We run and rent out mowers for road, rail and dyke banks, and pay for their repairs ourselves. We need a remote-controlled tracked lawn mower that cuts banks too steep for a person to work on.

1. Quantity is 400 a year. Aim for a purchase price of 14,000 euros or less.
2. It cuts a strip 800 mm wide.
3. The operator sets the cutting height by remote, from 20 mm or lower to 180 mm or higher, in 30 seconds at most.
4. It climbs and crosses banks of 27 degrees. It climbs at 3 km/h or more, and reaches at least 5 km/h on the level.
5. It stays put on that bank with all power off.
6. It fits our trailer bay: 1,600 mm long, 1,500 mm wide and 900 mm high, at any cutting height. The bay carries 400 kg.
7. Mean ground pressure stays under 15 kPa, so that wet turf isn't torn.
8. Sites have no power supply, and crews carry petrol in cans. It works two hours between stops.
9. It can drive to the work with its blades standing. Blade tips run no faster than 96.5 m/s, and stop within 5 seconds.
10. If it drives into a stump at full push, nothing may bend into the blades. A stone must not wreck the cutter.
11. A stop button on the machine, or a lost radio link, stops tracks and blades.
12. It works in rain, dust and flying cuttings.
13. Our workshops have hand tools and a press. They must be able to change blades, bearings, track wheels and whatever takes the knocks in front without cutting or welding, and buy the bearings anywhere.

**Design reasoning**

**What the bank asks**

1. **Mass and pull.** The groups add up to 332 kg: frame 57, tracks 43, wheels 50, track drives 31, deck and cutter 64, engine and alternator 40, lift 12, box and tank 35. That is 3,260 N. On 27 degrees the pull is 3,260 x 0.454 = 1,480 N. One sprocket turn lays 9 x 72 = 648 mm of track, an effective radius of 103 mm, so each side needs 76 N m. An estimated 13 N m of rolling loss makes it about 90.

2. **The hard knock.** At 150 N m peak a side, the tracks push with 2 x 150 / 0.103 = 2.9 kN. Deck, posts and lift must take that from a stump.

**Power without a socket**

3. **Petrol-electric.** The engine gives 28 N m at 2,100 rpm, or 6.2 kW. Two hours of that from batteries is 12 kWh: some 80 kg of lithium cells, and too much of the price. Hydraulic travel would work, but adds pump, cooler and hoses that our buyer must keep tight. I take a 452 cc vertical-shaft engine that turns the cutter and a 2,500 W alternator, with two 12 V, 20 Ah lead blocks as buffer.

4. **Travel drives.** A 1,000 W motor gives 3.2 N m at 3,000 rpm. Through 35:1 at 90 % that is 100 N m, against 90 needed. Speed is 3,000 / 35 x 0.648 = 56 m/min, or 3.3 km/h. Field weakening to 5,250 rpm gives 5.8 km/h on the level. A spring brake of 16 N m holds 16 x 35 = 560 N m a side.

5. **Sprocket shaft.** The track's estimated 3 kN acts 38.5 mm outside the outer 6205 bearing. That bends the 25 mm C45 shaft with 115 N m, or 75 MPa. The bearings sit in their own aluminium housing, so the reducer carries torque only.

**Tracks and frame**

6. **Footprint.** Four 140 mm rollers a side, 265 mm apart, put 795 x 180 mm of track on the ground: 3,260 N / 0.286 m² = 11 kPa.

7. **Wheels.** A roller turned from solid would start as a 16 kg bar. At 3,200 a year a sand-casting pattern pays, so rollers and idlers are cast iron, and the toothed sprockets ductile iron. All rollers and idlers run on sealed 6204 bearings with axles bolted from both ends.

8. **Frame.** Pressed side members would need tools that 400 machines a year can't repay. I weld 50 x 50 x 3 S235 tube, and fold each track beam from 3 mm sheet. Leaning legs join them and leave the middle free for the deck. A plate closes each rail's rear end and keeps the tube square where the leg twists it.

**A deck that carries its engine**

9. **Engine on the deck.** An engine on the frame would need a drive that follows 190 mm of lift. On the deck, its crankshaft drives the cutter directly. The price is that the lift raises about 1,040 N.

10. **Lift.** Four separate jacks would need four-way synchronising. Instead a tie bar joins two cranks on each side, and one self-locking 3 kN actuator pushes it. At full lift the hangers pull 650 N each on average, at 75 mm from the crank's pivot. The upper arm stands 54 mm high, so two cranks ask 2 x 650 x 75 / 54 = 1.8 kN. At 5 mm/s the 100 mm stroke takes 20 s.

11. **Guidance.** Hangers alone would let the deck swing. Two 30 mm posts in flanged ball bushes stop that; each takes 1.45 kN from a stump, and up to 1.2 kN more from the slanting hangers.

**Blades, stones and stumps**

12. **Speed.** The blades' corners run 400.3 mm out, where 2,300 rpm gives 96.4 m/s, so the engine must never pass that speed. When the cut's load drops off, 28 N m speeds up the cutter's 0.15 kg m² by 19 rad/s, or about 180 rpm, in the 0.1 s that I estimate for the governor. So it is set to 2,100 rpm without load, where the tips run at 88 m/s; that costs 9 % of the power. The alternator needs more, and gets 4,725 rpm by a belt at 180:80.

13. **Clutch.** An electromagnetic clutch lets the blades stand while the engine charges. Its 10 N m spring brake stops 0.15 kg m² from 2,300 rpm in 0.15 x 241 / 10 = 3.6 s.

14. **Swinging blades.** A rigid bar would pass a stone's blow to the crankshaft. Two wear-steel blades swing on steel bushes instead. At 2,300 rpm each pulls 0.28 kg x 0.33 m x 241² = 5.4 kN, which the bush's 18 mm spigot hands to the carrier.

15. **Ring and ribs.** A 3 mm ring surrounds the blades with 15 mm to the tips. It is cut back in front so that grass enters standing, and behind for the cuttings. Stones can fly out in front too, and a skirt of 66 mm would end 117 mm above the ring's lower edge. So the slit rubber flap that hangs behind, as deep as the ring, hangs in front as well; there it may press the grass down. Whether it stops the stones, and how cleanly the blades cut behind it, is to be tested. Ten ribs in front and six behind meet a stump. I estimate 3.5 mm of give under 2.9 kN, still to be tested. That is the steady push alone: at 3.3 km/h the machine also brings 332 x 0.92² / 2 = 140 J, and this give takes up only 5 J.

**Control, wiring and fuel**

16. The control box sits behind the deck, under a lid with stop button, power button and voltmeter. The stop button drops the contactor: the track and blade brakes close, the fuel valve shuts and the ignition is earthed. The radio receiver has a failsafe.

17. Two conduits and the engine's control cable hang in a loop between box and deck, to follow the lift. Motor cables leave through glands in the box floor.

18. The tank holds about 9 litres. It has an outlet at each end, so that a cross slope doesn't starve the engine, and a pulse pump lifts the petrol to the deck.

**Making**

- Sheet and plate: laser cut, then folded or rolled where needed. This needs no dedicated tools, but sets one inside radius per thickness, except at the tank's rounded corners.
- Frame tube: sawn, drilled and welded in jigs. Sleeves carry the clamping bolts through rails and bearers.
- Bumper: 32 x 2 tube, all bends at 64 mm radius, ends coped with a hole saw where they meet another tube's side.
- Shafts, sleeves, bushes, hub and pulleys: turned.
- Bought: engine, clutch, alternator, gear motors, actuators, tracks, bearings, batteries, electrical modules and fasteners.

**Assembly and service**

1. Weld and powder coat frame, deck, bumper, box and tank.
2. Bolt on the box and fit its modules.
3. Fit rollers, idlers, track drives and sprockets.
4. Build the deck on a bench, with engine, belt, clutch and cutter.
5. Lower the frame over the deck; fit ball bushes, cranks, hangers and actuators.
6. Wire up; fit lid, tank and hoses.
7. Draw the idlers back, lever the tracks on and tension them. Bolt on the bumper.

For service, the bumper comes off with four bolts, and each blade with one.

**Check against the brief**

1. Price: not costed; that must be done against the 14,000 euros before release. Folded sheet, sand castings, bought drives and the absence of hydraulics serve it.
2. Cut: met, 800 mm.
3. Height: met, 10 to 200 mm in 20 s, against 20 to 180 mm in 30 s.
4. Climb and speed: on the level met by calculation, 5.8 km/h against 5. The climb at 3.3 km/h, against 3, isn't shown yet: its 100 N m against 90 rests on the estimated rolling loss, which must be measured. Grip, engine oiling and climbing balance on the bank are to be tested, and the engine's maker must allow the tilt. Across the slope, even a centre of gravity at 700 mm tips only beyond 42 degrees.
5. Holding: the brakes meet it, 560 against 76 N m a side; the tracks' grip is to be tested.
6. Size: met, 1,410 x 1,340 x 777 mm with the deck fully raised, against 1,600 x 1,500 x 900. Mass: met by addition, 332 kg and some 7 kg of petrol against 400, to be weighed.
7. Ground pressure: met, 11 kPa against 15.
8. Two hours: to be tested. At an estimated 3.2 l/h the tank lasts over 2.5 hours.
9. Blades: they can stand while it drives, so that is met. Tip speed and stopping are to be tested: 88 m/s as governed, and 3.6 s, by calculation. The governor may overshoot by 200 rpm before the tips reach 96.4 m/s; if the test shows more, it must be set lower still.
10. Stump and stone: to be tested, the ball bushes included, and above all with the deck raised, where the flat-lying hangers are pulled hardest. First the 140 J blow must be worked out for ring, posts and lift, also with the deck lowered, where the posts' lever is longest. If the ring would reach the blades, it must be stiffened.
11. Stop and lost link: to be tested.
12. Rain and dust: to be tested. The box is ventilated through foam filters, so it isn't for pressure washing.
13. Repair: met for wheels, blades and bumper, which are bolted, and for the standard ball bearings. Missed for the lift's bronze bushes and the blades' steel ones, which must come from us as spare parts, and for the deck's stump ribs and front rim, which are welded on. The front ribs and rim must be bolted on, and their give worked out anew; the lift needs bronze bushes of a catalogue size, and cranks, hangers and tie bars whose thickness suits the lengths these are sold in. With these, the hanger bolts' heads must still clear the rails, which they now pass by about 2 mm at full lift. Question to the buyer: may the blades' bushes come from us, with the blades?

Weak spots I accept:

- At full alternator load, about half the engine's torque is left for cutting.
- The tracks run outside the cut, and each rolls down 180 mm of uncut grass.
- There is no brake resistor: downhill with a full battery, the controller slows the tracks above 29.5 V.
- A full-push hit on a bumper corner bends the bumper.

**Still to be done**

The model that follows doesn't have the changes of points 2 and 3 yet:

1. Front flap and governor: no release before the flap has stopped stones in a test, and the governor has kept the engine below 2,300 rpm when its load drops off.
2. Bolted ribs and front rim: no release until the blow is worked out and they pass the stump test.
3. Lift bushes: no release without them, as the workshops must be able to buy bearings anywhere. For the blades' bushes, release waits for the buyer's answer.

design.py (build123d, millimetres) builds the pieces and their assembly, and ends with product, the parts list, where each made piece names the folder of its shop programs. Its other words: bodies: what moves as one, the first standing still; joins: how the copies of a body hold; joints: a tree, each at 0 in the pose drawn; stops: copies that meet at the end of a range; loops: pins that close a linkage; couples: gears, screws, belts and cables; rolls: how it runs on the floor; cables: drawn only; order: each copy with the way it comes from, and how far; show: about six seconds of the product at work; along: threaded on before the wire is fixed; yearly: how many are made in a year; spec: the ratings, loads, sizes and flows of such a product; drives: what moves each axis; tools: tool points with their payload. Part 1 of 5:

FILE: design.py
"""Radio-controlled tracked slope mower with an 800 mm cut. x is forward, y to its left, z up from the floor."""

import math

from build123d import *


SIDES = (-1, 1)  # right, left
BEND_RADIUS = {1.5: 2, 3: 4, 4: 12, 6: 8, 8: 10, 12: 12}  # inside radius on the brake, by thickness
CLEAR = {3: 3.4, 4: 4.5, 5: 5.5, 6: 6.6, 8: 9, 10: 11, 12: 13, 16: 17}  # clearance holes, by thread
PITCH = {3: 0.5, 4: 0.7, 5: 0.8, 6: 1, 8: 1.25, 10: 1.5, 12: 1.75, 16: 2}
LEAD_IN = 0.5  # chamfer of bores and shaft ends
EDGE_BREAK = 0.3  # pieces that are too large for the tumbler have their cut edges brushed
END_PLAY = 0.6  # of a link on its bush: the plate's tolerance and two coats of powder take 0.4
RUN_PLAY = 0.1  # comes off the bush
FIT_GAP = 0.3  # of a cut plate in its slot or tube
BOSS_HOLE, BOSS_L, BOSS_CHAMFER = 14, 12, 1.2  # a tapped boss is welded in wherever an M6 bolt meets a thin wall

# Upper frame
RAIL, RAIL_WALL = 50, 3
RAIL_Y, RAIL_Z = 375, 490
RAIL_REAR, RAIL_FRONT, FRONT_MEMBER_X = -388, 448, 595
RAIL_IN, RAIL_OUT, RAIL_LOW, RAIL_TOP = RAIL_Y - RAIL / 2, RAIL_Y + RAIL / 2, RAIL_Z - RAIL / 2, RAIL_Z + RAIL / 2
RAIL_CAP_T = 3  # a plate is welded flush into each rail's rear end: it keeps the tube square where the leg twists it
CORNER_ANGLE = 45
CORNER_RUN = FRONT_MEMBER_X - RAIL_FRONT
CORNER_L = CORNER_RUN / math.cos(math.radians(CORNER_ANGLE))
FRONT_MEMBER_L = 2 * (RAIL_Y - CORNER_RUN)
SLEEVE_HOLE = {8: 14, 12: 18}  # by bolt: a sleeve is welded in, so that the bolt doesn't crush the tube
SPARE_HOLES_X = (370, 420)  # for a push blade or a lamp
LEG_W, LEG_H, LEG_WALL = 50, 40, 3
LEGS_X = (-366, 265)
LEG_SHIFT, LEG_EAR = 7, 24  # of the leg's axis from the corner that it straddles; how far it runs past that corner
REAR_MEMBER_L = 910
BEARER, BEARER_WALL, BEARER_Y, BEARER_L = 30, 2, 429, 220

# Track beams
TRACK_Y = 575
BEAM_W, BEAM_T, BEAM_TOP, BEAM_LOW = 160, 3, 258, 88
BEAM_REAR, BEAM_HEEL, BEAM_FRONT = -450, -535, 335
BEAM_SHOULDER = 20  # square part of the rear end
BEAM_SCALLOP, BEAM_LAND = 26, 45  # rise of the lower edge between two axles; straight part beside an axle
BEAM_IN = TRACK_Y - BEAM_W / 2
BULKHEAD_H, BULKHEAD_CORNER = 65, 5  # under each leg
BEAM_BOLT_X, BEAM_BOLT_Y = -58, 47  # on its top
LEG_RISE, LEG_SPREAD = RAIL_LOW - BEAM_TOP, BEAM_IN - RAIL_OUT + 2 * LEG_SHIFT
LEG_ANGLE = math.degrees(math.atan2(LEG_SPREAD, LEG_RISE))
LEG_L = (LEG_RISE + 2 * LEG_EAR) / math.cos(math.radians(LEG_ANGLE))

# Rubber track 180 x 72 x 42
TRACK_W, TRACK_PITCH, TRACK_LINKS = 180, 72, 42
CARCASS, CORD, TREAD = 22, 8, 16  # the cords lie 8 under the inner face
BAR_FOOT, BAR_TOP, BAR_RAMP = 36, 24, 18
BLOCK_FOOT, BLOCK_TOP, BLOCK_W, BLOCK_NOTCH = 50, 38, 36, 10
TRACK_SEAM, LUG_ROOT = 3, 4
HORN_Y, HORN_W, HORN_H, HORN_FOOT, HORN_TOP = 23, 16, 26, 32, 16
POCKET_L, POCKET_W, POCKET_DEEP = 36, 22, 13

# Wheels
ROLLER_D, ROLLER_L, ROLLER_PITCH, ROLLER_REAR = 140, 134, 265, -500
ROLLER_Z = TREAD + CARCASS + ROLLER_D / 2
ROLLERS_X = [ROLLER_REAR + k * ROLLER_PITCH for k in range(4)]
ROLLER_GAP, ROLLER_WAIST, RIM_T, WEB_T = 68, 52, 5, 7
WHEEL_HUB_D, WHEEL_BORE = 60, 42
IDLER_D, IDLER_X = 260, 487
IDLER_L, IDLER_RIM_W, IDLER_RIM_T, IDLER_HOLES, IDLER_HOLE_D, IDLER_HOLE_R = 60, 24, 7, 5, 56, 76
CAST_DRAFT, CAST_FILLET = 3, 3
WHEEL_BEARING = (20, 47, 14)  # 6204 2RS
WHEEL_SEAT = WHEEL_BEARING[1] - 0.02  # 47 N7, as the outer ring turns under the load
SHAFT_BEARING = (25, 52, 15)  # 6205 2RS
AXLE_COLLAR, AXLE_THREAD_DEEP, SPACER_D, SPACER_L = 24, 26, 26, 9.7
WHEEL_ROOM = 10  # from hub to wall: a wheel set slides in with 0.3 a side, and its bolts draw the walls onto the spacers
AXLE_SHORT = 0.3  # at each end, so that the bolts clamp spacers and inner rings
SPROCKET_X, SPROCKET_Z = -584, 300
SPROCKET_TEETH, SPROCKET_T, TOOTH_H, TOOTH_FOOT, TOOTH_TIP = 9, 16, 11, 26, 14
SPROCKET_R = round(SPROCKET_TEETH * TRACK_PITCH / math.tau) - CORD
SPROCKET_HUB_D, SPROCKET_L, SPROCKET_HOLES, SPROCKET_HOLE_D, SPROCKET_HOLE_R = 56, 40, 6, 34, 60

# Track tensioner
GUIDE, GUIDE_WALL, GUIDE_L = 45, 2, 150
SLIDER, SLIDER_WALL, SLIDER_L, SLIDER_NUT_T = 40, 3, 180, 16
FORK_T, FORK_H, FORK_REACH, FORK_TIP = 12, 40, 150, 20
FORK_GAP = IDLER_L + 2 * WHEEL_ROOM
TENSION_TRAVEL, TAKE_UP = 40, 10  # back, to lever the track on; forward, as it beds in
IDLER_Z = BEAM_TOP + GUIDE / 2
SLIDER_FRONT = IDLER_X - FORK_REACH
JACK_D, JACK_L, JACK_PLAY, JACK_LUG_T, JACK_LUG_W, JACK_LUG_ROOT = 16, 110, 0.3, 10, 50, 40
JACK_LUG_X = SLIDER_FRONT - SLIDER_L - TENSION_TRAVEL - 34
IDLER_SLOT = (28, 32)  # in the beam's top

# Track drive
DRIVE_PLATE_T, DRIVE_PLATE_R, DRIVE_PLATE_FRONT, DRIVE_PLATE_LOW, DRIVE_PLATE_HIGH = 12, 64, -395, 160, 290
DRIVE_FACE = BEAM_IN - DRIVE_PLATE_T  # the gear motor's flange
GUSSET_T, GUSSET_REAR, GUSSET_W, GUSSET_TOE = 6, -530, 55, 12
HOUSING_L, HOUSING_SPIGOT, HOUSING_FLANGE, HOUSING_FLANGE_T, HOUSING_BARREL, HOUSING_PCD = 70, 62, 104, 12, 66, 86
HOUSING_BORE_DEEP, REDUCER_SPIGOT, REDUCER_BORE_L, END_FLOAT = 61, 5, 42, 0.2
HOUSING_SHORT = 1  # its spigot ends inside the plate, so that the screws clamp one of 11.5 to 12.9
SHAFT_SHIM = (42, 52, 1)  # DIN 988, chosen from 0.5 to 2 to give the end float on that plate
SEAL = (30, 47, 7)
SHAFT_D, SHAFT_COLLAR, SHAFT_TAIL = SHAFT_BEARING[0], 31, 40
SHAFT_JOURNAL, SHAFT_SLIDING = SHAFT_D + 0.01, SHAFT_D - 0.02  # 25 k6 in the bearings; 25 g6 in sprocket and reducer, which go on by hand
SPROCKET_SEAT = TRACK_Y - SPROCKET_L / 2 - DRIVE_FACE
SHAFT_END = SPROCKET_SEAT + SPROCKET_L - 0.5
SHAFT_KEY, SHAFT_KEYWAY, HUB_KEYWAY = (8, 7, 32), 4, 3.3  # DIN 6885 A
SHAFT_KEYS_Z = (-SHAFT_TAIL / 2, SPROCKET_SEAT + SPROCKET_L / 2)
END_WASHER_D, END_WASHER_T = 34, 5
REDUCER_D, REDUCER_L, REDUCER_ROOM, REDUCER_WALL, REDUCER_RATIO = 106, 100, 88, 24, 35  # 100 N m a side; a bank of 31 degrees asks 100 with the rolling loss
MOTOR_TOP_RPM = 5250  # 5.8 km/h on the level: the driver weakens the field above the rated 3000 rpm (3.3 km/h)
MOTOR_D, MOTOR_L, MOTOR_WALL, MOTOR_FINS = 118, 140, 8, 20
STATOR_D, STATOR_L, ROTOR_D, ROTOR_SHAFT = 100, 80, 58, 14
BRAKE_D, BRAKE_L = 128, 48.4

# Bumper: u runs up its slope from the lower tube, n forward out of it
TUBE_D, TUBE_WALL, TUBE_BEND, COPE_D = 32, 2, 64, 33
BUMPER_X, BUMPER_Z, BUMPER_LEAN = 677, RAIL_LOW - 22, 40
WING_Y, WING_ROOT, WING_U = 654, 400, 200
WING_LOW, WING_HIGH = (56, -9), (224, -29)  # u and n of its two corners
HOOP_Y, HOOP_KNEE, HOOP_TOP_Y, HOOP_U = 360, 130, 205, 280
JUNCTION_Y = HOOP_Y - (HOOP_Y - HOOP_TOP_Y) * (WING_U - HOOP_KNEE) / (HOOP_U - HOOP_KNEE)
BRACE_DIP = 40
BUMPER_PLATE_T, BUMPER_PLATE_CORNER = 2, 10
MOUNT_Y, MOUNT_W, MOUNT_T, MOUNT_H, MOUNT_PITCH = 150, 120, 8, 48, 50
WING_PATH = [(0, 0, 0), (WING_ROOT, 0, 0), (WING_Y, *WING_LOW), (WING_Y, *WING_HIGH), (JUNCTION_Y, WING_U, 0)]  # the left one
HOOP_PATH = [(-HOOP_Y, 0, 0), (-HOOP_Y, HOOP_KNEE, 0), (-HOOP_TOP_Y, HOOP_U, 0), (HOOP_TOP_Y, HOOP_U, 0), (HOOP_Y, HOOP_KNEE, 0), (HOOP_Y, 0, 0)]
BRACE_PATH = [(-JUNCTION_Y, WING_U, 0), (0, WING_U - BRACE_DIP, 0), (JUNCTION_Y, WING_U, 0)]
SLANTS = [(s * (HOOP_TOP_Y - HOOP_Y), HOOP_U - HOOP_KNEE, 0) for s in SIDES]  # the ways of the hoop's slanted runs
BUMPER_TUBES = {  # path, and at each end the way of the tube that it is coped to
    "left wing": (WING_PATH, (None, SLANTS[1])),
    "right wing": ([(-y, u, n) for y, u, n in WING_PATH], (None, SLANTS[0])),
    "hoop": (HOOP_PATH, ((1, 0, 0), (1, 0, 0))),
    "brace": (BRACE_PATH, SLANTS),
}
COPE_L = 120

# Lift
PIVOTS_X = (-160, 200)
CRANK_Y, CRANK_T, CRANK_BOSS, CRANK_EYE = 414, 6, 33, 16
CRANK_UP, CRANK_DOWN = (42, 83), (-100, -83)  # the two eyes, from the pivot
CRANK_WAIST, CRANK_SCOOP, CRANK_SCOOP_ANGLE = 24, 120, 140  # the hollow in its rear edge: from the pivot, radius, way
PIVOT_HOLE, LINK_HOLE, PIVOT_BUSH_D, LINK_FLANGE_D, LINK_FLANGE_T = 18, 14, 26, 20, 1
HANGER_T, HANGER_W, HANGER_RUN = 5, 28, (115, -104)
HANGER_L, HANGER_ANGLE = math.hypot(*HANGER_RUN), math.degrees(math.atan2(HANGER_RUN[1], HANGER_RUN[0]))
LINK_FACE = CRANK_Y - LINK_FLANGE_T
TIE_W, TIE_H, TIE_WALL, TIE_END = 20, 30, 2, 16
TIE_L = PIVOTS_X[1] - PIVOTS_X[0]
TIE_Y, TIE_Z = LINK_FACE - TIE_W / 2, RAIL_Z + CRANK_UP[1]
TIE_LUG_T, TIE_LUG_W, TIE_LUG_EYE = 5, 46, 13
ACTUATOR_REAR, ACTUATOR_EYE, ACTUATOR_PIN = (-250, 660), (82, 652), 10.2
ACTUATOR_L = math.dist(ACTUATOR_REAR, ACTUATOR_EYE)
ACTUATOR_TILT = math.degrees(math.asin((ACTUATOR_REAR[1] - ACTUATOR_EYE[1]) / ACTUATOR_L))
GEAR_CASE_L, GEAR_CASE_W, GEAR_CASE_H, GEAR_CASE_TAIL = 88, 42, 66, 14
LIFT_MOTOR_D, LIFT_MOTOR_X, LIFT_MOTOR_L, LIFT_MOTOR_CAP, LIFT_MOTOR_SCREWS = 62, 52, 112, 16, 36
COLLAR_D, COLLAR_END, OUTER_TUBE_D, OUTER_TUBE_END, WIPER_L = 48, 122, 40, 236, 7
RIDGE_R, RIDGE_OUT = 7, 22  # the channel for the end switches, along the outer tube
ROD_D, ROD_INSIDE, ROD_EYE_D, ROD_EYE_L = 26, 130, 28, 24
BRACKET_T, CLEVIS_GAP = 6, 7
BRACKET_EYE, BRACKET_OUTLINE = 15, [(-80, -180), (-10, -180), (12, -110), (12, -60), (-35, -50), (-80, -125)]  # from the rear pin
DECK_DOWN, DECK_UP = 91, 99  # cut height 10 to 200

# Guide posts
POST_X, POST_Y, POST_D, POST_L = -5, 293, 30, 375
POST_GROUND = POST_D - 0.04  # its chrome brings it to 30 g6, as the ball bush asks
CAP_D, CAP_H, CAP_SINK = 34, 18, 10
SHELF_Z, SHELF_T, SHELF_W, SHELF_IN, SHELF_LOW, SHELF_BOLTS = 528, 6, 100, 246, 445, 66
BALL_BUSH_D, BALL_BUSH_L, BALL_FLANGE_D, BALL_FLANGE_T, BALL_PCD = 45, 64, 74, 10, 60  # LMF30
SOCKET_D, SOCKET_L, SOCKET_BORE, DOUBLER_D, DOUBLER_T = 48, 35, 30.1, 140, 6
SHIM_T, SHIM_H = 2, 36  # chosen from 0.5 to 4, so that both posts run freely

# Deck
ENGINE_X, DECK_Z, DECK_T = 80, 285, 4
DECK_HALF_L, DECK_HALF_W, DECK_ARC_R = 468, 425, 760
LEG_NOTCH_W, LEG_NOTCH_Y = 66, 398
DECK_HOLES = [(335, 348), (379, 304), (404, 238)]  # drains along the front edge
RING_R, RING_T, RING_H, RING_SEAM = 415, 3, 183, 1
INLET_SPAN, DISCHARGE_SPAN, ARCH_H = 116, 82, 73  # degrees of the ring that are cut back so high, in front and behind
FLANGE_T, FLANGE_W, FLANGE_SPAN, FLANGE_AT, LIP_W, LIP_SPAN = 5, 25, 76, 99, 40, 132  # flanges stiffen the sides, lips the two arches
RIB_T, RIB_TOP, RIB_KNEE, RIB_TOE = 6, 40, 36, 20  # ribs stop a stump: under the tracks' full 2.9 kN they give 3.5 of the blades' 15
COMBS = ((0, 10, 80), (180, 6, 112))  # in front and behind: way, ribs, pitch
FLAP_FINGERS, FLAP_SLIT, FLAP_SLIT_H = 5, 4, 130  # both flaps hang as low as the ring: the front one is there for stones, the rear one turns the cuttings down
RIM_SHEET, RIM_H, RIM_SPAN = 3, 36, 66  # the span is in degrees
SKIRT_T, SKIRT_BOLTS, SKIRT_BOLT_DOWN = 4, 11, 20
SKIRT_ANGLES = [RIM_SPAN * ((k + 0.5) / SKIRT_BOLTS - 0.5) for k in range(SKIRT_BOLTS)]
LUG_W, LUG_EYE = 40, 14
LUGS_X = [x + CRANK_DOWN[0] + HANGER_RUN[0] for x in PIVOTS_X]
LUG_Z = RAIL_Z + CRANK_DOWN[1] + HANGER_RUN[1]
LUG_GUSSET_W, LUG_GUSSET_H, LUG_GUSSET_TOE = 26, 60, 8  # under each front lug, from the ring to the plate's edge
POST_RIB_Y, POST_RIB_T, POST_RIB_H, POST_RIB_END_H = 315, 5, 40, 20  # under each post, from ring to ring: it keeps the post upright
ENGINE_PCD, ENGINE_HOLE = 254, 70
COVER_X, COVER_L, COVER_W, COVER_H, COVER_T, COVER_FOOT = -164, 164, 300, 232, 1.5, 26
COVER_SLOT, COVER_SLOT_DOWN, COVER_BOLT_PITCH = (70, 14), 48, 120
CLIP_X, CLIP_UP, CLIP_TILT = -112, 139, 17  # its bolt, in the cover's right wall
CLIP_D, CLIP_W, CLIP_T, CLIP_LINER, CLIP_REACH, CLIP_END = 25, 15, 1, 1.8, 25, 33  # its leg is long enough for a socket
FILTER_X, FILTER_UP, FILTER_L, FILTER_NIPPLE = -100, 194, 44, 18  # the petrol filter, in a second clip on the cover's left wall
GUARD_X, GUARD_L, GUARD_W, GUARD_H, GUARD_T, GUARD_FOOT, GUARD_HOLE, GUARD_BOLT_PITCH = -21, 422, 216, 92, 1.5, 24, 86, 340
GROMMET_AT, GROMMET_HOLE, GROMMET_BORE, GROMMET_D, GROMMET_LIP, GROMMET_BARB = (-58, -28), 12, 6, 16, 2, 0.7  # for the clutch's lead, inside the belt's loop

# Belt drive and cutter
ENGINE_RPM = 2100  # governed: the tips run at 88 m/s, and may overshoot to 2300 rpm, or 96.4 m/s
CLUTCH_D, CLUTCH_SLEEVE_D, CLUTCH_SLEEVE_L, CLUTCH_HUB_D, CLUTCH_GAP = 150, 40, 52, 90, 0.2  # its brake stops the cutter's 0.15 kg m2 in 3.6 s
CLUTCH_STEPS = (2, 31, 41, 47, 58)  # under the pulley: where field, rotor, armature and hub begin, and its end
CLUTCH_STOP_R, CLUTCH_STOP_W, CLUTCH_STOP_H, CLUTCH_FORK = 110, 24, 43, (24, 3, 8)  # the fork's width, thickness and slot
ALTERNATOR_X, ALTERNATOR_EAR, ALTERNATOR_SWING, ALTERNATOR_HOLE = -160, 80, 11, 56  # it swings 11 degrees each way
ALTERNATOR_D, ALTERNATOR_H, ALTERNATOR_SHAFT, ALTERNATOR_ROTOR = 134, 150, 17, 90
ALTERNATOR_EAR_D, ALTERNATOR_EAR_H, NECK_HOLE = 30, 22, 10.5  # its bolts have square necks, and their nuts are reached from above
BELT_LUG_X, BELT_LUG_T, BELT_LUG_W, BELT_SCREW_UP, BELT_SCREW_L = -110, 10, 24, 14, 80  # an M8 screw pushes the left ear back
ALTERNATOR_KEY, ALTERNATOR_KEYWAY = (5, 5, 16), 3  # DIN 6885 A
BELT_W, BELT_H, BELT_PITCH_H, BELT_ANGLE = 12.7, 10, 2.8, 38  # section SPA, ISO 4183
BIG_PULLEY, SMALL_PULLEY, PULLEY_T, GROOVE_DEEP = 180, 80, 20, 13.8
GROOVE_FLOOR = {d: BELT_W - 2 * GROOVE_DEEP * math.tan(math.radians(angle / 2)) for d, angle in ((BIG_PULLEY, BELT_ANGLE), (SMALL_PULLEY, 34))}
CRANKSHAFT_D, CRANKSHAFT_SHOULDER, CRANKSHAFT_STUB, CRANKSHAFT_JOURNAL = 25.4, 12, 80, 35  # 1 inch engine shaft, end thread 7/16-20
CRANK_KEY, CRANK_THREAD_D, CRANK_THREAD_PITCH, CRANK_BOLT_L = (6.35, 6.35, 60), 11.11, 1.27, 38
PULLEY_Z = DECK_Z - CRANKSHAFT_SHOULDER - PULLEY_T
CUT_D, CUT_Z = 800, DECK_DOWN + 10
BLADE_T, BLADE_PIVOT, BLADE_SHANK, BLADE_W, BLADE_DROP, BLADE_BEVEL = 4, 250, 44, 64, 12, 30
BLADE_KINKS, BLADE_EDGE_L, BLADE_HOLE = (32, 68), 62, 24
WING_ANGLE, WING_FLAT, WING_SHORT = 25, 22, 5  # the trailing edge is turned up: its draught stands the grass up
BLADE_L = math.floor(math.sqrt((CUT_D / 2) ** 2 - (BLADE_W / 2) ** 2)) + 1 - BLADE_PIVOT
BLADE_BUSH_D, BLADE_BUSH_T, BLADE_PLAY, BLADE_SPIGOT, BLADE_SPIGOT_L = 40, 5, 0.2, 18, 9  # the spigot takes the blade's 5 kN into the carrier
CARRIER_T, CARRIER_MIDDLE, CARRIER_EYE = 10, 48, 28
CARRIER_Z = CUT_Z + BLADE_DROP + BLADE_T + END_PLAY
HUB_D, HUB_BORE, HUB_PCD, HUB_PILOT_D, HUB_PILOT_L = 82, 36, 64, 42, 5
HUB_L, HUB_THREAD_DEEP = PULLEY_Z - CLUTCH_STEPS[-1] - CARRIER_Z - CARRIER_T, 15

# Engine, from the middle of its base
SUMP_R, SUMP_H, CASE_L, CASE_W, CASE_H, FOOT_D, FOOT_H = 118, 70, 220, 206, 182, 32, 34
BARREL_END, BARREL_Z, BARREL_W, FIN_PITCH, HEAD_END = 225, 112, 120, 11, 268
FLYWHEEL_R, FLYWHEEL_Z, FLYWHEEL_H, FAN_VANES = 98, 194, 36, 16
SHROUD_LOW, SHROUD_TOP = 184, 284
SHROUD_ROWS = [(-132, 72, 266, 16), (-118, 98, 278, 20), (-80, 118, 283, 22), (-25, 127, 284, 22), (35, 127, 284, 22), (95, 120, 280, 24), (155, 111, 268, 24), (215, 100, 246, 24), (255, 92, 224, 22), (276, 78, 204, 14)]  # x, half width, top, edge radius
PANEL_ROWS = [(40, 100, 287, 6), (95, 90, 286, 6), (155, 78, 275, 6), (210, 66, 255, 6), (250, 57, 233, 6)]
FAN_RING, FAN_OPENING, SCREEN_HUB, SCREEN_SPOKES, SCREEN_RINGS, SCREEN_BAR = 106, 90, 22, 16, 7, 3
CLEANER_AT, CLEANER_SIZE = (148, 163, 150), (190, 70, 104)
STARTER_AT, STARTER_D, STARTER_LOW, STARTER_NOSE = (56, -150), 70, 75, 186
SOLENOID_AT, SOLENOID_SIZE = (-12, -168, 85), (38, 44, 96)
FILLER_AT, FILLER_CAP_D, FILLER_TOP = (-62, -149), 50, 256
PUMP_AT, PUMP_D, PUMP_T = (-20, 122, 100), 50, 30
MUFFLER_AT, MUFFLER_SIZE, CAGE_GAP, CAGE_WIRE, CAGE_RINGS = (228, -162, 52), (172, 88, 96), 14, 3, 5
MUFFLER_PANEL = (90, 44, 4)
SHROUD_LUG, SHROUD_LUG_H, SHROUD_BOSS, ROCKER_SCREWS = (112, -128), 8, (235, 100, 192), (60, 52)
HARNESS_PLUG = (16, 16, 24)  # on the solenoid: starter, ignition, fuel valve and clutch

# Control box
BOX_FRONT, BOX_REAR, BOX_FLOOR, BOX_TOP, BOX_HALF, BOX_T = -390, -680, 415, 637, 458, 1.5
BOX_RIDGE_X, BOX_KNEE_Z, BOX_LIP_Z = -530, 538, 572
BOX_GAP, BOX_INSET, TRAY_REAR_H, TRAY_DROP = 0.5, 2, 50, 8
TRAY_FRONT, TRAY_REAR, FLOOR_Z = BOX_FRONT - BOX_T, BOX_REAR + BOX_T, BOX_FLOOR + BOX_T
BOX_END_Y = BOX_HALF - 2 * BOX_INSET
BOX_BOLTS_X, LID_SCREWS_Y, LID_SCREW_Z = (-640, -525), (-390, -130, 130, 390), 445
LIP_SCREW_Y, LIP_SCREW_Z = 365, 592
VENT_AT, VENT_RADII, VENT_SLOT, VENT_ARC = (-456, 507), (14, 27, 40), 7, 90
FAN_SIZE, FAN_T, FAN_PITCH, FAN_HOLE, FAN_BORE, FAN_HUB, FAN_FLANGE = 92, 25, 82.5, 4.3, 88.2, 37, 4
MESH_T, MESH_PITCH, MESH_BAR = 4, 8, 1  # the foam mat lies on this grid
DRAINS, DRAIN_D = [(x, s * 408) for x in (-660, -455) for s in SIDES], 6
PLATE_AT, PLATE_SIZE, PLATE_RIVETS, RIVET_D = (-447, 317), (62, 92, 1), (50, 80), 3  # the rating plate
PANEL_X, STOP_Y, POWER_Y, METER_Y, BUTTON_HOLE = -460, -115, 5, 118, 22.3
METER_SIZE, METER_WINDOW = (36, 58), (31, 53)
GLAND = {25: (30, 30, 9, 17, 32, 6), 20: (25, 27, 8, 13, 26, 6), 12: (15, 21, 7, 7, 18, 5)}  # by thread: flats, height, thread's length, cable, nut's flats and height
FINE_PITCH, GLAND_PLAY = 1.5, 0.2  # of glands and petrol fittings
FRONT_GLANDS = {20: [(-393, 556), (-365, 532)], 12: [(-360, 562), (-422, 560), (422, 560)]}  # y and z: plus, minus; engine, right lift, left lift
MOTOR_SOCKET_Y, MOTOR_SOCKET_PITCH, MOTOR_SOCKET_R = 280, 20, 64
FLOOR_GLANDS = {d: [(x, s * (MOTOR_SOCKET_Y + k * MOTOR_SOCKET_PITCH / 2)) for s in SIDES] for d, x, k in ((25, -465, -1), (12, -495, 1))}  # phases; sensors and brake
CLINCH_HOLE, STANDOFF_D, STANDOFF_L = 6.4, 4.2, 10

# Inside the control box
BATTERY_SIZE, BATTERY_X, BATTERY_Y, BATTERY_POLE = (77, 181, 165), -527, 150, (26, 74)
STRAP_W, STRAP_T, STRAP_FOOT, CRADLE_H = 25, 3, 22, 20
PAD_L, PAD_T, PAD_SQUEEZED = 160, 10, 7
STRAP_H = BATTERY_SIZE[2] + PAD_SQUEEZED  # inside
BATTERY_Z = FLOOR_Z + BOX_T
STRAP_SPAN = BATTERY_SIZE[1] + 2 * (BOX_GAP + STRAP_T)  # outside
STRAP_PITCH = STRAP_SPAN + STRAP_FOOT + 2
DRIVER_SIZE, DRIVER_X, DRIVER_Y, DRIVER_PITCH = (126, 100, 48), -530, 352, (140, 76)
MODULE_X, FUSE_Y, CONTACTOR_Y, BLOCK_Y = -450, 180, 70, -80
FUSE_PITCH, CONTACTOR_PITCH, BLOCK_PITCH, RECEIVER_PITCH, MODULE_FOOT = 100, 76, 124, 60, 4
RECEIVER_AT, AERIAL_AT, AERIAL_D, AERIAL_H, AERIAL_THREAD = (-625, -190), (-650, -110), 46, 12, 12  # the aerial is a low puck on the lid's slope
BOARD_AT, BOARD_SIZE, BOARD_T, BOARD_PITCH = (-622, 0), (90, 250), 1.6, 80
PLUG_ROW = 29
REAR_PLUGS = {"receiver": -56, "right driver": -30, "right fan": -12, "left fan": 12, "left driver": 30}
FRONT_PLUGS = {"right lift": -97, "engine": -44, "stop": -20, "supply": -2, "power": 14, "contactor": 25, "meter": 36, "left lift": 97}
POWER_PINS, SIGNAL_PINS = 3.96, 2.5  # pitch of JST VH and XH

# Fuel tank
TANK_X, TANK_L, TANK_HALF, TANK_LOW, TANK_TOP, TANK_T, TANK_CORNER = -341, 90, 343, 440, 603, 1.5, 12
NECK_Y, NECK_D, NECK_BORE, NECK_L, NECK_PITCH, NECK_THREAD_L = 298, 45, 37, 30, 2, 14
FUEL_CAP_D, FUEL_CAP_H, SPARE_KEY = 68, 30, (2, 9, 40)
OUTLET_X, OUTLET_Y, OUTLET_D, OUTLET_L, OUTLET_THREAD = -360, 315, 24, 12, 12  # one at each end, and a breather at the end that has no cap
HEADER_X, HEADER_SIZE, HEADER_PORT = -421, (20, 50, 55), 37  # both outlets drain into it: on a bank of 31 degrees it is fed down to the last 0.7 litres
BARB_THREAD_L, BARB_HEX, BARB_TAIL, BARB_D, BARB_BORE = 10, (17, 6), 20, 7, 4
EAR_X, EAR_T, EAR_W, EAR_H, EAR_PITCH = -334, 3, 50, 36, 26

# Standard fasteners
HEX = {4: (7, 2.8, 3.2), 5: (8, 3.5, 4.7), 6: (10, 4, 5.2), 8: (13, 5.3, 6.8), 10: (16, 6.4, 8.4), 11.11: (15.9, 7.1, 9.5), 12: (18, 7.5, 10.8), 16: (24, 10, 8)}  # across flats, head, nut
FLANGE_HEAD = {5: (8, 5.4, 11.8, 1), 6: (10, 6.6, 14.2, 1.1), 8: (13, 8.1, 18, 1.2), 10: (15, 9.2, 22.3, 1.5)}  # DIN 6921
FLANGE_NUT = {10: (15, 10, 21.8, 1.5), 12: (18, 13.8, 26, 1.8)}  # DIN 6923 M10, ISO 7044 M12
SUNK_HEAD, CARRIAGE_HEAD, CARRIAGE_NECK = (26.9, 8), (24, 5), 6  # ISO 10642 M12, DIN 603 M10
ROUND_HEAD = {3: (5.6, 2.4), 4: (8, 3.1), 5: (9.5, 3.7), 8: (14, 4.4), 10: (17.5, 5.5)}
SOCKET_HEAD = {6: (10, 5), 8: (13, 6), 10: (16, 8)}
WASHER = (13, 24, 2.5)  # ISO 7089 M12
BALL_SINK = 6.1

LOW = (Align.CENTER, Align.CENTER, Align.MIN)
HIGH = (Align.CENTER, Align.CENTER, Align.MAX)
CUT = Mode.SUBTRACT


# Sketches and features that several pieces share


def outline(plane, points):
    with BuildSketch(plane) as shape:
        Polygon(*points, align=None)
    return shape.sketch


def box_section(plane, w, h, wall):
    with BuildSketch(plane) as section:
        RectangleRounded(w, h, 2 * wall)
        RectangleRounded(w - 2 * wall, h - 2 * wall, wall, mode=CUT)
    return section.sketch


def folded(plane, path, t, radius=None):
    """The section of a folded sheet: path is one face, and the metal lies to the left of it."""
    radius = radius or BEND_RADIUS[t]
    near = [Vector(*p) for p in path]
    lefts = [(b - a).normalized().rotate(Axis.Z, 90) for a, b in zip(near, near[1:])]
    far = [p + (a + b) * (t / (1 + a.dot(b))) for p, a, b in zip(near, [lefts[0], *lefts], [*lefts, lefts[-1]])]
    with BuildSketch(plane) as section:
        Polygon(*[(p.X, p.Y) for p in near + far[::-1]], align=None)
        for p, q, a, b in zip(near[1:], far[1:], lefts, lefts[1:]):
            inside, outside = (q, p) if a.cross(b).Z > 0 else (p, q)
            fillet(section.vertices().sort_by_distance(outside)[0], radius + t)
            fillet(section.vertices().sort_by_distance(inside)[0], radius)
    return section.sketch


def tangent(a, b):
    """Direction, in radians, from two circles (x, y, r) to where a band that runs anticlockwise round both touches them."""
    return math.atan2(b[1] - a[1], b[0] - a[0]) - math.acos((a[2] - b[2]) / math.dist(a[:2], b[:2]))


def on_circle(circle, angle, grow=0):
    return circle[0] + (circle[2] + grow) * math.cos(angle), circle[1] + (circle[2] + grow) * math.sin(angle)


def band(circles, grow=0):
    """The closed line of tangents and arcs round circles (x, y, r), given anticlockwise; r = 0 is a corner."""
    leaves = [tangent(a, b) for a, b in zip(circles, circles[1:] + circles[:1])]
    with BuildLine() as line:
        for k, circle in enumerate(circles):
            meets = leaves[k - 1]
            if circle[2] + grow:
                ThreePointArc(on_circle(circle, meets, grow), on_circle(circle, meets + (leaves[k] - meets) % math.tau / 2, grow), on_circle(circle, leaves[k], grow))
            Line(on_circle(circle, leaves[k], grow), on_circle(circles[(k + 1) % len(circles)], leaves[k], grow))
    return line.wire()


def hull(circles, grow=0):
    return Face(band(circles, grow))


def rims(builder, diameter, *heights):
    """The circular edges of that diameter at those heights."""
    return [e for e in builder.edges().filter_by(GeomType.CIRCLE) if abs(2 * e.radius - diameter) < 0.01 and any(abs(e.arc_center.Z - z) < 0.01 for z in heights)]


def break_edges(builder, t, size):
    """Chamfers the outline, slots and large holes of a sheet piece, t thick, on both its sides. Size 0 leaves them as the laser cuts them."""
    sides = [f for f in builder.faces() if all(abs(e.length - t) > 0.01 for e in f.edges())]
    edges = [e for f in sides for wire in f.wires() if len(wire.edges()) > 2 or wire.length > 100 for e in wire.edges()]
    if size:
        chamfer([e for e in edges if edges.count(e) == 1], size)


def sleeve(outside, bore, length, lead_in=LEAD_IN):
    with BuildPart() as part:
        Cylinder(outside / 2, length, align=LOW)
        Hole(bore / 2)
        if lead_in:
            chamfer(part.edges().filter_by(GeomType.CIRCLE), lead_in)
    return part.part


def tapped(d, deep):
    """A blind tapped hole under z = 0: the thread, then the tap drill three pitches further."""
    core, floor = (d - PITCH[d]) / 2, -deep - 3 * PITCH[d]
    with BuildPart() as hole:
        revolve(outline(Plane.XZ, [(0, 0), (d / 2, 0), (d / 2, -deep), (core, -deep), (core, floor), (0, floor - 0.6 * core)]), Axis.Z)
    return hole.part


def keyway(bore, key_w, deep, length):
    with BuildPart() as slot:
        Box(bore / 2 + deep, key_w, length, align=(Align.MIN, Align.CENTER, Align.MIN))
    return slot.part


def key_seat(shaft, key, deep, z):
    with BuildPart() as seat:
        with BuildSketch(Plane.YZ.offset(shaft / 2 - deep)):
            with Locations((0, z)):
                SlotOverall(key[2], key[0], rotation=90)
        extrude(amount=key[1])
    return seat.part


# Frame


def mitre(x, way):
    half = math.radians(CORNER_ANGLE / 2)
    return Plane((x, 0, 0), z_dir=(way * math.cos(half), math.sin(half), 0))


def make_side_rail():
    with BuildPart() as rail:
        extrude(box_section(Plane.YZ.offset(RAIL_REAR), RAIL, RAIL, RAIL_WALL), amount=RAIL_FRONT - RAIL_REAR + RAIL)
        split(bisect_by=mitre(RAIL_FRONT, 1), keep=Keep.BOTTOM)
        with BuildSketch(Plane.XZ):
            with Locations(*[(x, 0) for x in PIVOTS_X]):
                Circle(SLEEVE_HOLE[12] / 2)
            with Locations(*[(POST_X + s * SHELF_BOLTS / 2, 0) for s in SIDES]):
                Circle(SLEEVE_HOLE[8] / 2)
        extrude(amount=RAIL, both=True, mode=CUT)
        with Locations(*[(x, 0) for x in SPARE_HOLES_X]):
            Hole(CLEAR[10] / 2)
        with Locations(*[(EAR_X + s * EAR_PITCH / 2, 0) for s in SIDES]):
            Hole(BOSS_HOLE / 2)  # through both walls, so that one rail serves both sides: the lower holes drain it
    return rail.part


def make_rail_cap():
    side = RAIL - 2 * RAIL_WALL - FIT_GAP
    with BuildPart() as cap:
        with BuildSketch():
            RectangleRounded(side, side, RAIL_WALL)
        extrude(amount=RAIL_CAP_T)
    return cap.part


def mitred_tube(length):
    with BuildPart() as tube:
        extrude(box_section(Plane.YZ, RAIL, RAIL, RAIL_WALL), amount=length / 2 + RAIL, both=True)
        for way in SIDES:
            split(bisect_by=mitre(way * length / 2, way), keep=Keep.BOTTOM)
    return tube.part


def make_frame_corner():
    return mitred_tube(CORNER_L)


MOUNT_BOLTS_Y = [s * MOUNT_Y + k * MOUNT_PITCH / 2 for s in SIDES for k in SIDES]


def make_front_member():
    with BuildPart() as member:
        add(mitred_tube(FRONT_MEMBER_L))
        with BuildSketch(Plane.XZ):
            with Locations(*[(y, 0) for y in MOUNT_BOLTS_Y]):
                Circle(SLEEVE_HOLE[8] / 2)
        extrude(amount=RAIL, both=True, mode=CUT)
    return member.part


LEG_NOTCH = (LEG_SHIFT - LEG_SPREAD / 2, LEG_RISE / 2)  # the rail's corner from the leg's middle, as the leg stands


def make_leg():
    with BuildPart() as leg:
        extrude(box_section(Plane.XY, LEG_W, LEG_H, LEG_WALL), amount=LEG_L / 2 + LEG_H, both=True)
        for turn in (0, 180):
            level = Plane.XY.rotated((turn - LEG_ANGLE, 0, 0))
            split(bisect_by=level.offset(LEG_RISE / 2 + LEG_EAR), keep=Keep.BOTTOM)
            with BuildSketch(Plane.YZ.rotated((turn - LEG_ANGLE, 0, 0))):
                with Locations(LEG_NOTCH):
                    RectangleRounded(2 * RAIL, RAIL, 2 * RAIL_WALL, align=(Align.MAX, Align.MIN))
            extrude(amount=LEG_W, both=True, mode=CUT)
    return leg.part


def make_rear_member():
    with BuildPart() as member:
        extrude(box_section(Plane.XY, LEG_W, BEARER, LEG_WALL), amount=REAR_MEMBER_L / 2, both=True)
    return member.part


REAR_MEMBER_X = LEGS_X[0] - LEG_W
BEARER_FRONT = REAR_MEMBER_X - LEG_W / 2


def make_box_bearer():
    with BuildPart() as bearer:
        extrude(box_section(Plane.YZ, BEARER, BEARER, BEARER_WALL), amount=-BEARER_L)
        with Locations(*[(x - BEARER_FRONT, 0) for x in BOX_BOLTS_X]):
            Hole(SLEEVE_HOLE[8] / 2)
    return bearer.part


def make_pivot_sleeve():
    return sleeve(SLEEVE_HOLE[12] - RUN_PLAY, CLEAR[12], RAIL)


def make_rail_sleeve():
    return sleeve(SLEEVE_HOLE[8] - RUN_PLAY, CLEAR[8], RAIL)


def make_bearer_sleeve():
    return sleeve(SLEEVE_HOLE[8] - RUN_PLAY, CLEAR[8], BEARER)


def make_tapped_boss():
    with BuildPart() as boss:
        Cylinder((BOSS_HOLE - RUN_PLAY) / 2, BOSS_L, align=LOW)
        chamfer(boss.edges().filter_by(GeomType.CIRCLE), BOSS_CHAMFER)  # the weld fills it, and is ground flush
        Hole(6 / 2)  # M6
    return boss.part


def make_track_beam(edge_break=EDGE_BREAK):
    half, low, axle = BEAM_W / 2, BEAM_LOW - BEAM_TOP, ROLLER_Z - BEAM_TOP
    with BuildPart() as beam:
        extrude(folded(Plane.YZ.offset(BEAM_HEEL), [(half, low), (half, 0), (-half, 0), (-half, low)], BEAM_T), amount=BEAM_FRONT - BEAM_HEEL)
        with BuildSketch(Plane.XZ):
            Polygon((BEAM_HEEL, 0), (BEAM_HEEL, axle + BEAM_SHOULDER), (BEAM_REAR, -BEAM_SHOULDER), (BEAM_REAR, 0), align=None)
            for a, b in zip(ROLLERS_X, ROLLERS_X[1:]):
                with BuildLine():
                    ThreePointArc((a + BEAM_LAND, low), ((a + b) / 2, low + BEAM_SCALLOP), (b - BEAM_LAND, low))
                    Line((b - BEAM_LAND, low), (a + BEAM_LAND, low))
                make_face()
            with Locations(*[(x, axle) for x in ROLLERS_X]):
                Circle(CLEAR[10] / 2)
        extrude(amount=BEAM_W, both=True, mode=CUT)
        with Locations((BEAM_FRONT, 0)):
            Box(2 * IDLER_SLOT[0], IDLER_SLOT[1], 4 * BEAM_T, mode=CUT)
        with Locations((JACK_LUG_X + JACK_LUG_T / 2, 0)):
            Box(JACK_LUG_T + FIT_GAP, JACK_LUG_W + FIT_GAP, 4 * BEAM_T, mode=CUT)
        with Locations(*[(BEAM_BOLT_X, s * BEAM_BOLT_Y) for s in SIDES]):
            Hole(CLEAR[10] / 2)
        break_edges(beam, BEAM_T, edge_break)
    return beam.part


def across_beam(high):
    """A plate from wall to wall under the beam's top, which is y = 0; its corners clear the bends."""
    with BuildSketch() as shape:
        Rectangle(BEAM_W - 2 * BEAM_T - FIT_GAP, high, align=(Align.CENTER, Align.MAX))
        chamfer(shape.vertices().group_by(Axis.Y)[-1], BULKHEAD_CORNER)
    return shape.sketch


def make_bulkhead():
    with BuildPart() as bulkhead:
        extrude(across_beam(BULKHEAD_H), amount=BEAM_T)
    return bulkhead.part


def make_drive_plate():
    front, low, high = DRIVE_PLATE_FRONT - SPROCKET_X, DRIVE_PLATE_LOW - SPROCKET_Z, DRIVE_PLATE_HIGH - SPROCKET_Z
    with BuildPart() as plate:
        extrude(hull([(0, 0, DRIVE_PLATE_R), (front - DRIVE_PLATE_R, low + 8, 8), (front - 8, low + 8, 8), (front - 8, high - 8, 8)]), amount=DRIVE_PLATE_T)
        Hole(HOUSING_SPIGOT / 2 + 0.15)
        with PolarLocations(HOUSING_PCD / 2, 4, 45):
            Hole(CLEAR[8] / 2)
    return plate.part


def make_drive_gusset():
    length = DRIVE_PLATE_FRONT - GUSSET_REAR
    with BuildPart() as gusset:
        extrude(outline(Plane.XY, [(0, 0), (length, 0), (length, GUSSET_W), (BEAM_REAR - GUSSET_REAR, GUSSET_W), (0, GUSSET_TOE)]), amount=GUSSET_T / 2, both=True)
    return gusset.part


def make_fork_guide():
    with BuildPart() as guide:
        extrude(box_section(Plane.YZ, GUIDE, GUIDE, GUIDE_WALL), amount=-GUIDE_L)
    return guide.part


def make_jack_lug():
    """It stands up through the beam's top, and hands the track's pull to both walls."""
    root = -GUIDE / 2 - BEAM_T
    with BuildPart() as lug:
        with BuildSketch():
            add(hull([(-JACK_LUG_W / 2, root, 0), (JACK_LUG_W / 2, root, 0), (0, 0, GUIDE / 2)]))
            with Locations((0, root)):
                add(across_beam(JACK_LUG_ROOT))
        extrude(amount=JACK_LUG_T)
        Hole(CLEAR[JACK_D] / 2)
    return lug.part


def make_actuator_bracket():
    with BuildPart() as bracket:
        with BuildSketch() as shape:
            Polygon(*BRACKET_OUTLINE, align=None)
            add(hull([(*BRACKET_OUTLINE[4], 0), (*BRACKET_OUTLINE[3], 0), (0, 0, BRACKET_EYE)]))
            fillet(shape.vertices().filter_by(lambda v: v.Y < BRACKET_OUTLINE[3][1] - 1), BRACKET_EYE)
        extrude(amount=BRACKET_T)
        Hole(ACTUATOR_PIN / 2)
    return bracket.part


# Running gear

TRACK_WHEELS = [(SPROCKET_X, SPROCKET_Z, SPROCKET_R), (ROLLERS_X[0], ROLLER_Z, ROLLER_D / 2), (ROLLERS_X[-1], ROLLER_Z, ROLLER_D / 2), (IDLER_X, IDLER_Z, IDLER_D / 2)]


def track_stations(phase):
    """A plane on the inner face at each link, x along the track and z outward; link 0 lies at the very rear of the sprocket."""
    cords = band(TRACK_WHEELS, CORD)
    start = cords.param_at_point((SPROCKET_X - SPROCKET_R - CORD, SPROCKET_Z, 0))
    places = [(start + (k + phase) / TRACK_LINKS) % 1 for k in range(TRACK_LINKS)]
    planes = [Plane(cords.position_at(u), x_dir=cords.tangent_at(u), z_dir=cords.tangent_at(u).cross(Vector(0, 0, 1))) for u in places]
    return [Location(p.offset(-CORD)) for p in planes]


def frustum(foot, top, y_foot, y_top, z0, z1):
    with BuildPart() as lug:
        for length, (y0, y1), z in ((foot, y_foot, z0), (top, y_top, z1)):
            with BuildSketch(Plane.XY.offset(z)):
                with Locations((0, (y0 + y1) / 2)):
                    Rectangle(length, y1 - y0)
        loft(ruled=True)
    return lug.part


def make_track():
    root, tip, edge = CARCASS - LUG_ROOT, CARCASS + TREAD, TRACK_W / 2 - 1
    with BuildPart() as lug:
        add(frustum(BAR_FOOT, BAR_TOP, (BLOCK_W / 2, edge), (BLOCK_W / 2, edge - BAR_RAMP), root, tip))
        add(frustum(BLOCK_FOOT, BLOCK_TOP, (TRACK_SEAM / 2, BLOCK_W + 3), (TRACK_SEAM / 2, BLOCK_W), root, tip))
        with Locations((0, BLOCK_W + BLOCK_NOTCH, tip)):
            Box(BLOCK_FOOT, BLOCK_NOTCH, TREAD, mode=CUT)
    with BuildPart() as horns:
        for y in (-HORN_Y, HORN_Y):
            add(frustum(HORN_TOP, HORN_FOOT, (y - HORN_W / 4, y + HORN_W / 4), (y - HORN_W / 2, y + HORN_W / 2), -HORN_H, LUG_ROOT))
    links, between = track_stations(0), track_stations(0.5)
    with BuildPart() as track:
        with BuildSketch():
            add(hull(TRACK_WHEELS, CARCASS))
            add(hull(TRACK_WHEELS), mode=CUT)
        extrude(amount=TRACK_W / 2, both=True)
        with Locations(*links):
            Box(POCKET_L, POCKET_W, 2 * POCKET_DEEP, mode=CUT)
        with Locations(*between):
            add(horns.part)
        with Locations(*[p * Pos(-TRACK_PITCH / 8, 0) for p in links], *[p * Pos(-TRACK_PITCH / 8, 0) * Rot(Z=180) for p in between]):
            add(lug.part)
        split(bisect_by=Plane.ZX, keep=Keep.TOP)  # the lugs that roll onto the ground are pressed flat
    return track.part


def wheel_bore(length):
    """The room for the axle and its two bearings."""
    seat, mouth, inner = WHEEL_SEAT / 2, length / 2, length / 2 - WHEEL_BEARING[2]
    half = [(WHEEL_BORE / 2, inner), (seat, inner), (seat, mouth - LEAD_IN), (seat + LEAD_IN, mouth), (0, mouth)]
    with BuildPart() as bore:
        revolve(outline(Plane.XZ, half + [(r, -z) for r, z in reversed(half)]), Axis.Z)
    return bore.part


def cast_section(half, corners):
    """A wheel's section from its upper half; corners are the points that get the foundry's radius."""
    with BuildSketch(Plane.XZ) as section:
        Polygon(*half, *[(r, -z) for r, z in reversed(half) if z], align=None)
        fillet([section.vertices().sort_by_distance((r, s * z, 0))[0] for r, z in corners for s in SIDES], CAST_FILLET)
    return section.sketch


def roller_section(stock=0):
    lean, rim, hub, web, end = math.tan(math.radians(CAST_DRAFT)), ROLLER_D / 2, WHEEL_HUB_D / 2, ROLLER_GAP / 2 + WEB_T, ROLLER_L / 2
    pocket = [(rim - RIM_T - lean * (end - web), web), (hub + lean * (end - web), web)]
    waist = (ROLLER_WAIST / 2, ROLLER_GAP / 2)
    half = [waist, (rim + stock * 1.5, ROLLER_GAP / 2), (rim + stock, end + stock), (rim - RIM_T + lean * stock, end + stock), *pocket, (hub - lean * stock, end + stock), (0, end + stock)]
    return cast_section(half, [waist, *pocket])


def make_roller():
    with BuildPart() as roller:
        revolve(roller_section(), Axis.Z)
        chamfer(rims(roller, ROLLER_D, -ROLLER_L / 2, ROLLER_L / 2), 2 * LEAD_IN)
        add(wheel_bore(ROLLER_L), mode=CUT)
    return roller.part


def cored_hole(d, deep):
    """A hole that both halves of the mould form, narrowest at the parting."""
    wide = d / 2 + deep * math.tan(math.radians(CAST_DRAFT))
    with BuildPart() as hole:
        revolve(outline(Plane.XZ, [(0, -deep), (wide, -deep), (d / 2, 0), (wide, deep), (0, deep)]), Axis.Z)
    return hole.part

def idler_casting(stock=0):
    lean, rim, hub, web, end = math.tan(math.radians(CAST_DRAFT)), IDLER_D / 2, WHEEL_HUB_D / 2, WEB_T / 2, IDLER_L / 2
    pocket = [(rim - IDLER_RIM_T - lean * (IDLER_RIM_W / 2 - web), web), (hub + lean * (end - web), web)]
    half = [(rim + 1.2 * stock, 0), (rim + stock, IDLER_RIM_W / 2), (rim - IDLER_RIM_T, IDLER_RIM_W / 2), *pocket, (hub - lean * stock, end + stock), (0, end + stock)]
    with BuildPart() as casting:
        revolve(cast_section(half, pocket), Axis.Z)
        with PolarLocations(IDLER_HOLE_R, IDLER_HOLES):
            add(cored_hole(IDLER_HOLE_D, WEB_T), mode=CUT)
    return casting.part


def make_idler():
    with BuildPart() as idler:
        add(idler_casting())
        add(wheel_bore(IDLER_L), mode=CUT)
    return idler.part


def sprocket_casting(stock=0):
    lean, hub, end = math.tan(math.radians(CAST_DRAFT)), SPROCKET_HUB_D / 2, SPROCKET_L / 2
    root = math.sqrt(SPROCKET_R**2 - TOOTH_FOOT**2 / 4)
    with BuildPart() as casting:
        for z, less in ((-SPROCKET_T / 2, lean * SPROCKET_T / 2), (0, 0), (SPROCKET_T / 2, lean * SPROCKET_T / 2)):
            with BuildSketch(Plane.XY.offset(z)):
                with BuildLine():
                    for k in range(SPROCKET_TEETH):
                        tooth = [Vector(r - less, s * (w / 2 - less)).rotate(Axis.Z, 180 + 360 * k / SPROCKET_TEETH) for r, w, s in ((root, TOOTH_FOOT, -1), (SPROCKET_R + TOOTH_H, TOOTH_TIP, -1), (SPROCKET_R + TOOTH_H, TOOTH_TIP, 1), (root, TOOTH_FOOT, 1))]
                        Polyline(*tooth)
                        RadiusArc(tooth[-1], tooth[0].rotate(Axis.Z, 360 / SPROCKET_TEETH), less - SPROCKET_R)
                make_face()
        loft(ruled=True)
        foot = (hub + lean * (end - SPROCKET_T / 2), SPROCKET_T / 2)
        revolve(cast_section([(foot[0] + 2 * CAST_FILLET, foot[1]), foot, (hub - lean * stock, end + stock), (0, end + stock)], [foot]), Axis.Z)
        with PolarLocations(SPROCKET_HOLE_R, SPROCKET_HOLES):
            add(cored_hole(SPROCKET_HOLE_D, SPROCKET_T / 2), mode=CUT)
    return casting.part


def make_sprocket():
    with BuildPart() as sprocket:
        add(sprocket_casting())
        Hole(SHAFT_D / 2)
        chamfer(rims(sprocket, SHAFT_D, -SPROCKET_L / 2, SPROCKET_L / 2), LEAD_IN)
        with Locations((0, 0, -SPROCKET_L / 2)):
            add(keyway(SHAFT_D, SHAFT_KEY[0], HUB_KEYWAY, SPROCKET_L), mode=CUT)
    return sprocket.part


def wheel_axle(hub):
    length = hub + 2 * (SPACER_L - AXLE_SHORT)
    with BuildPart() as axle:
        Cylinder(WHEEL_BEARING[0] / 2, length)
        chamfer(axle.edges().filter_by(GeomType.CIRCLE), 2 * LEAD_IN)
        Cylinder(AXLE_COLLAR / 2, hub - 2 * WHEEL_BEARING[2])
        with Locations(Pos(0, 0, length / 2), Rot(X=180) * Pos(0, 0, length / 2)):
            add(tapped(10, AXLE_THREAD_DEEP), mode=CUT)
    return axle.part


def make_roller_axle():
    return wheel_axle(ROLLER_L)


def make_idler_axle():
    return wheel_axle(IDLER_L)


def make_wheel_spacer():
    return sleeve(SPACER_D, WHEEL_BEARING[0] + 0.2, SPACER_L)


def make_idler_fork():
    half = FORK_GAP / 2 + FORK_T
    with BuildPart() as fork:
        extrude(folded(Plane.XY, [(FORK_TIP, half), (-FORK_REACH, half), (-FORK_REACH, -half), (FORK_TIP, -half)], FORK_T), amount=FORK_H / 2, both=True)
        with Locations(Plane.XZ):
            Hole(CLEAR[10] / 2)
    return fork.part


def make_fork_slider():
    with BuildPart() as slider:
        extrude(box_section(Plane.YZ, SLIDER, SLIDER, SLIDER_WALL), amount=-SLIDER_L)
    return slider.part


def make_slider_nut():
    side = SLIDER - 2 * SLIDER_WALL - FIT_GAP
    with BuildPart() as nut:
        with BuildSketch():
            RectangleRounded(side, side, SLIDER_WALL)
        extrude(amount=SLIDER_NUT_T)
        Hole(JACK_D / 2)  # M16
    return nut.part


def make_axle_housing():
    with BuildPart() as housing:
        with Locations((0, 0, DRIVE_PLATE_T)):
            Cylinder(HOUSING_SPIGOT / 2, DRIVE_PLATE_T - HOUSING_SHORT, align=HIGH)
            Cylinder(HOUSING_FLANGE / 2, HOUSING_FLANGE_T, align=LOW)
            Cylinder(HOUSING_BARREL / 2, HOUSING_L - DRIVE_PLATE_T, align=LOW)
        Hole(SEAL[1] / 2)
        Cylinder(SHAFT_BEARING[1] / 2, HOUSING_BORE_DEEP, align=LOW, mode=CUT)
        chamfer([*rims(housing, HOUSING_SPIGOT, HOUSING_SHORT), *rims(housing, SHAFT_BEARING[1], HOUSING_SHORT), *rims(housing, SEAL[1], HOUSING_L), *rims(housing, HOUSING_BARREL, HOUSING_L)], 2 * LEAD_IN)
        with PolarLocations(HOUSING_PCD / 2, 4, 45):
            Hole(CLEAR[8] / 2)
    return housing.part


SHAFT_BEARINGS_Z = (REDUCER_SPIGOT + SHAFT_SHIM[2] + END_FLOAT, HOUSING_BORE_DEEP - SHAFT_BEARING[2])


def drive_shaft_with(ends):
    collar = SHAFT_BEARINGS_Z[0] + SHAFT_BEARING[2]
    with BuildPart() as shaft:
        with Locations((0, 0, -SHAFT_TAIL)):
            Cylinder(ends / 2, SHAFT_TAIL + SHAFT_END, align=LOW)
        chamfer(shaft.edges().filter_by(GeomType.CIRCLE), 2 * LEAD_IN)
        with Locations(*[(0, 0, z) for z in SHAFT_BEARINGS_Z]):
            Cylinder(SHAFT_JOURNAL / 2, SHAFT_BEARING[2], align=LOW)
        with Locations((0, 0, collar)):
            Cylinder(SHAFT_COLLAR / 2, SHAFT_BEARINGS_Z[1] - collar, align=LOW)
        with Locations((0, 0, SHAFT_END)):
            add(tapped(10, AXLE_THREAD_DEEP), mode=CUT)
        for z in SHAFT_KEYS_Z:
            add(key_seat(SHAFT_D, SHAFT_KEY, SHAFT_KEYWAY, z), mode=CUT)
    return shaft.part


def make_drive_shaft():
    return drive_shaft_with(SHAFT_SLIDING)


def make_seal_sleeve():
    return sleeve(SEAL[0], SHAFT_D + 0.1, SPROCKET_SEAT - HOUSING_BORE_DEEP)


def make_end_washer():
    return sleeve(END_WASHER_D, 11.5, END_WASHER_T)


# Bumper


def copes(path, meets):
    """The axes of the hole saw, set so that each saddle touches its tube at the bottom."""
    ends = [(Vector(path[k]), Vector(path[k]) - Vector(path[i]), Vector(way).normalized()) for k, i, way in zip((0, -1), (1, -2), meets) if way]
    return [(end + (out - way * out.dot(way)).normalized() * (COPE_D - TUBE_D) / 2, way) for end, out, way in ends]


def bent_tube(path, meets):
    with BuildPart() as tube:
        with BuildLine() as axis:
            FilletPolyline(*path, radius=TUBE_BEND)
        with BuildSketch(Plane(path[0], z_dir=Vector(path[1]) - Vector(path[0]))):
            Circle(TUBE_D / 2)
            Circle(TUBE_D / 2 - TUBE_WALL, mode=CUT)
        sweep(path=axis.wire())
        for point, way in copes(path, meets):
            with Locations(Plane(point, z_dir=way)):
                Cylinder(COPE_D / 2, COPE_L, mode=CUT)
    return tube.part


def make_left_wing():
    return bent_tube(*BUMPER_TUBES["left wing"])


def make_right_wing():
    with BuildPart() as wing:
        mirror(make_left_wing(), about=Plane.YZ)
    return wing.part


def make_bumper_hoop():
    return bent_tube(*BUMPER_TUBES["hoop"])


def make_bumper_brace():
    return bent_tube(*BUMPER_TUBES["brace"])


def make_bumper_plate(edge_break=EDGE_BREAK):
    half = [(HOOP_Y, 0), (HOOP_Y, HOOP_KNEE), (JUNCTION_Y, WING_U)]
    with BuildPart() as plate:
        with BuildSketch() as shape:
            Polygon(*half, (0, WING_U - BRACE_DIP), *[(-y, u) for y, u in reversed(half)], align=None)
            fillet(shape.vertices().filter_by(lambda v: abs(v.Y - HOOP_KNEE) < 1 or abs(v.X) < 1), TUBE_BEND)
            fillet(shape.vertices().filter_by(lambda v: v.Y < 1 or v.Y > WING_U - 1), BUMPER_PLATE_CORNER)
        extrude(amount=BUMPER_PLATE_T)
        break_edges(plate, BUMPER_PLATE_T, edge_break)
    return plate.part


MOUNT_X, MOUNT_Z = FRONT_MEMBER_X + RAIL / 2, BUMPER_Z + TUBE_D / 2
MOUNT_TOE = BUMPER_X + (TUBE_D / 2 - (TUBE_D / 2 + MOUNT_T) * math.sin(math.radians(BUMPER_LEAN))) / math.cos(math.radians(BUMPER_LEAN))  # it lies on the tube and meets the plate


def make_bumper_mount():
    with BuildPart() as mount:
        extrude(folded(Plane.XZ, [(0, MOUNT_H), (0, 0), (MOUNT_TOE - MOUNT_X, 0)], MOUNT_T), amount=MOUNT_W / 2, both=True)
        with BuildSketch(Plane.YZ):
            with Locations(*[(s * MOUNT_PITCH / 2, RAIL_Z - MOUNT_Z) for s in SIDES]):
                Circle(8 / 2)  # M8
        extrude(amount=MOUNT_T, mode=CUT)
    return mount.part


# Lift


def make_lift_crank():
    with BuildPart() as crank:
        with BuildSketch() as shape:
            for eye in (CRANK_UP, CRANK_DOWN):
                add(hull([(0, 0, CRANK_BOSS), (*eye, CRANK_EYE)]))
            with PolarLocations(CRANK_WAIST + CRANK_SCOOP, 1, CRANK_SCOOP_ANGLE):
                Circle(CRANK_SCOOP, mode=CUT)
            fillet(shape.edges().filter_by(GeomType.CIRCLE).sort_by(SortBy.RADIUS)[-1].vertices(), CRANK_BOSS)
        extrude(amount=CRANK_T)
        Hole(PIVOT_HOLE / 2)
        with Locations(CRANK_UP, CRANK_DOWN):
            Hole(CLEAR[10] / 2 - 0.25)
    return crank.part
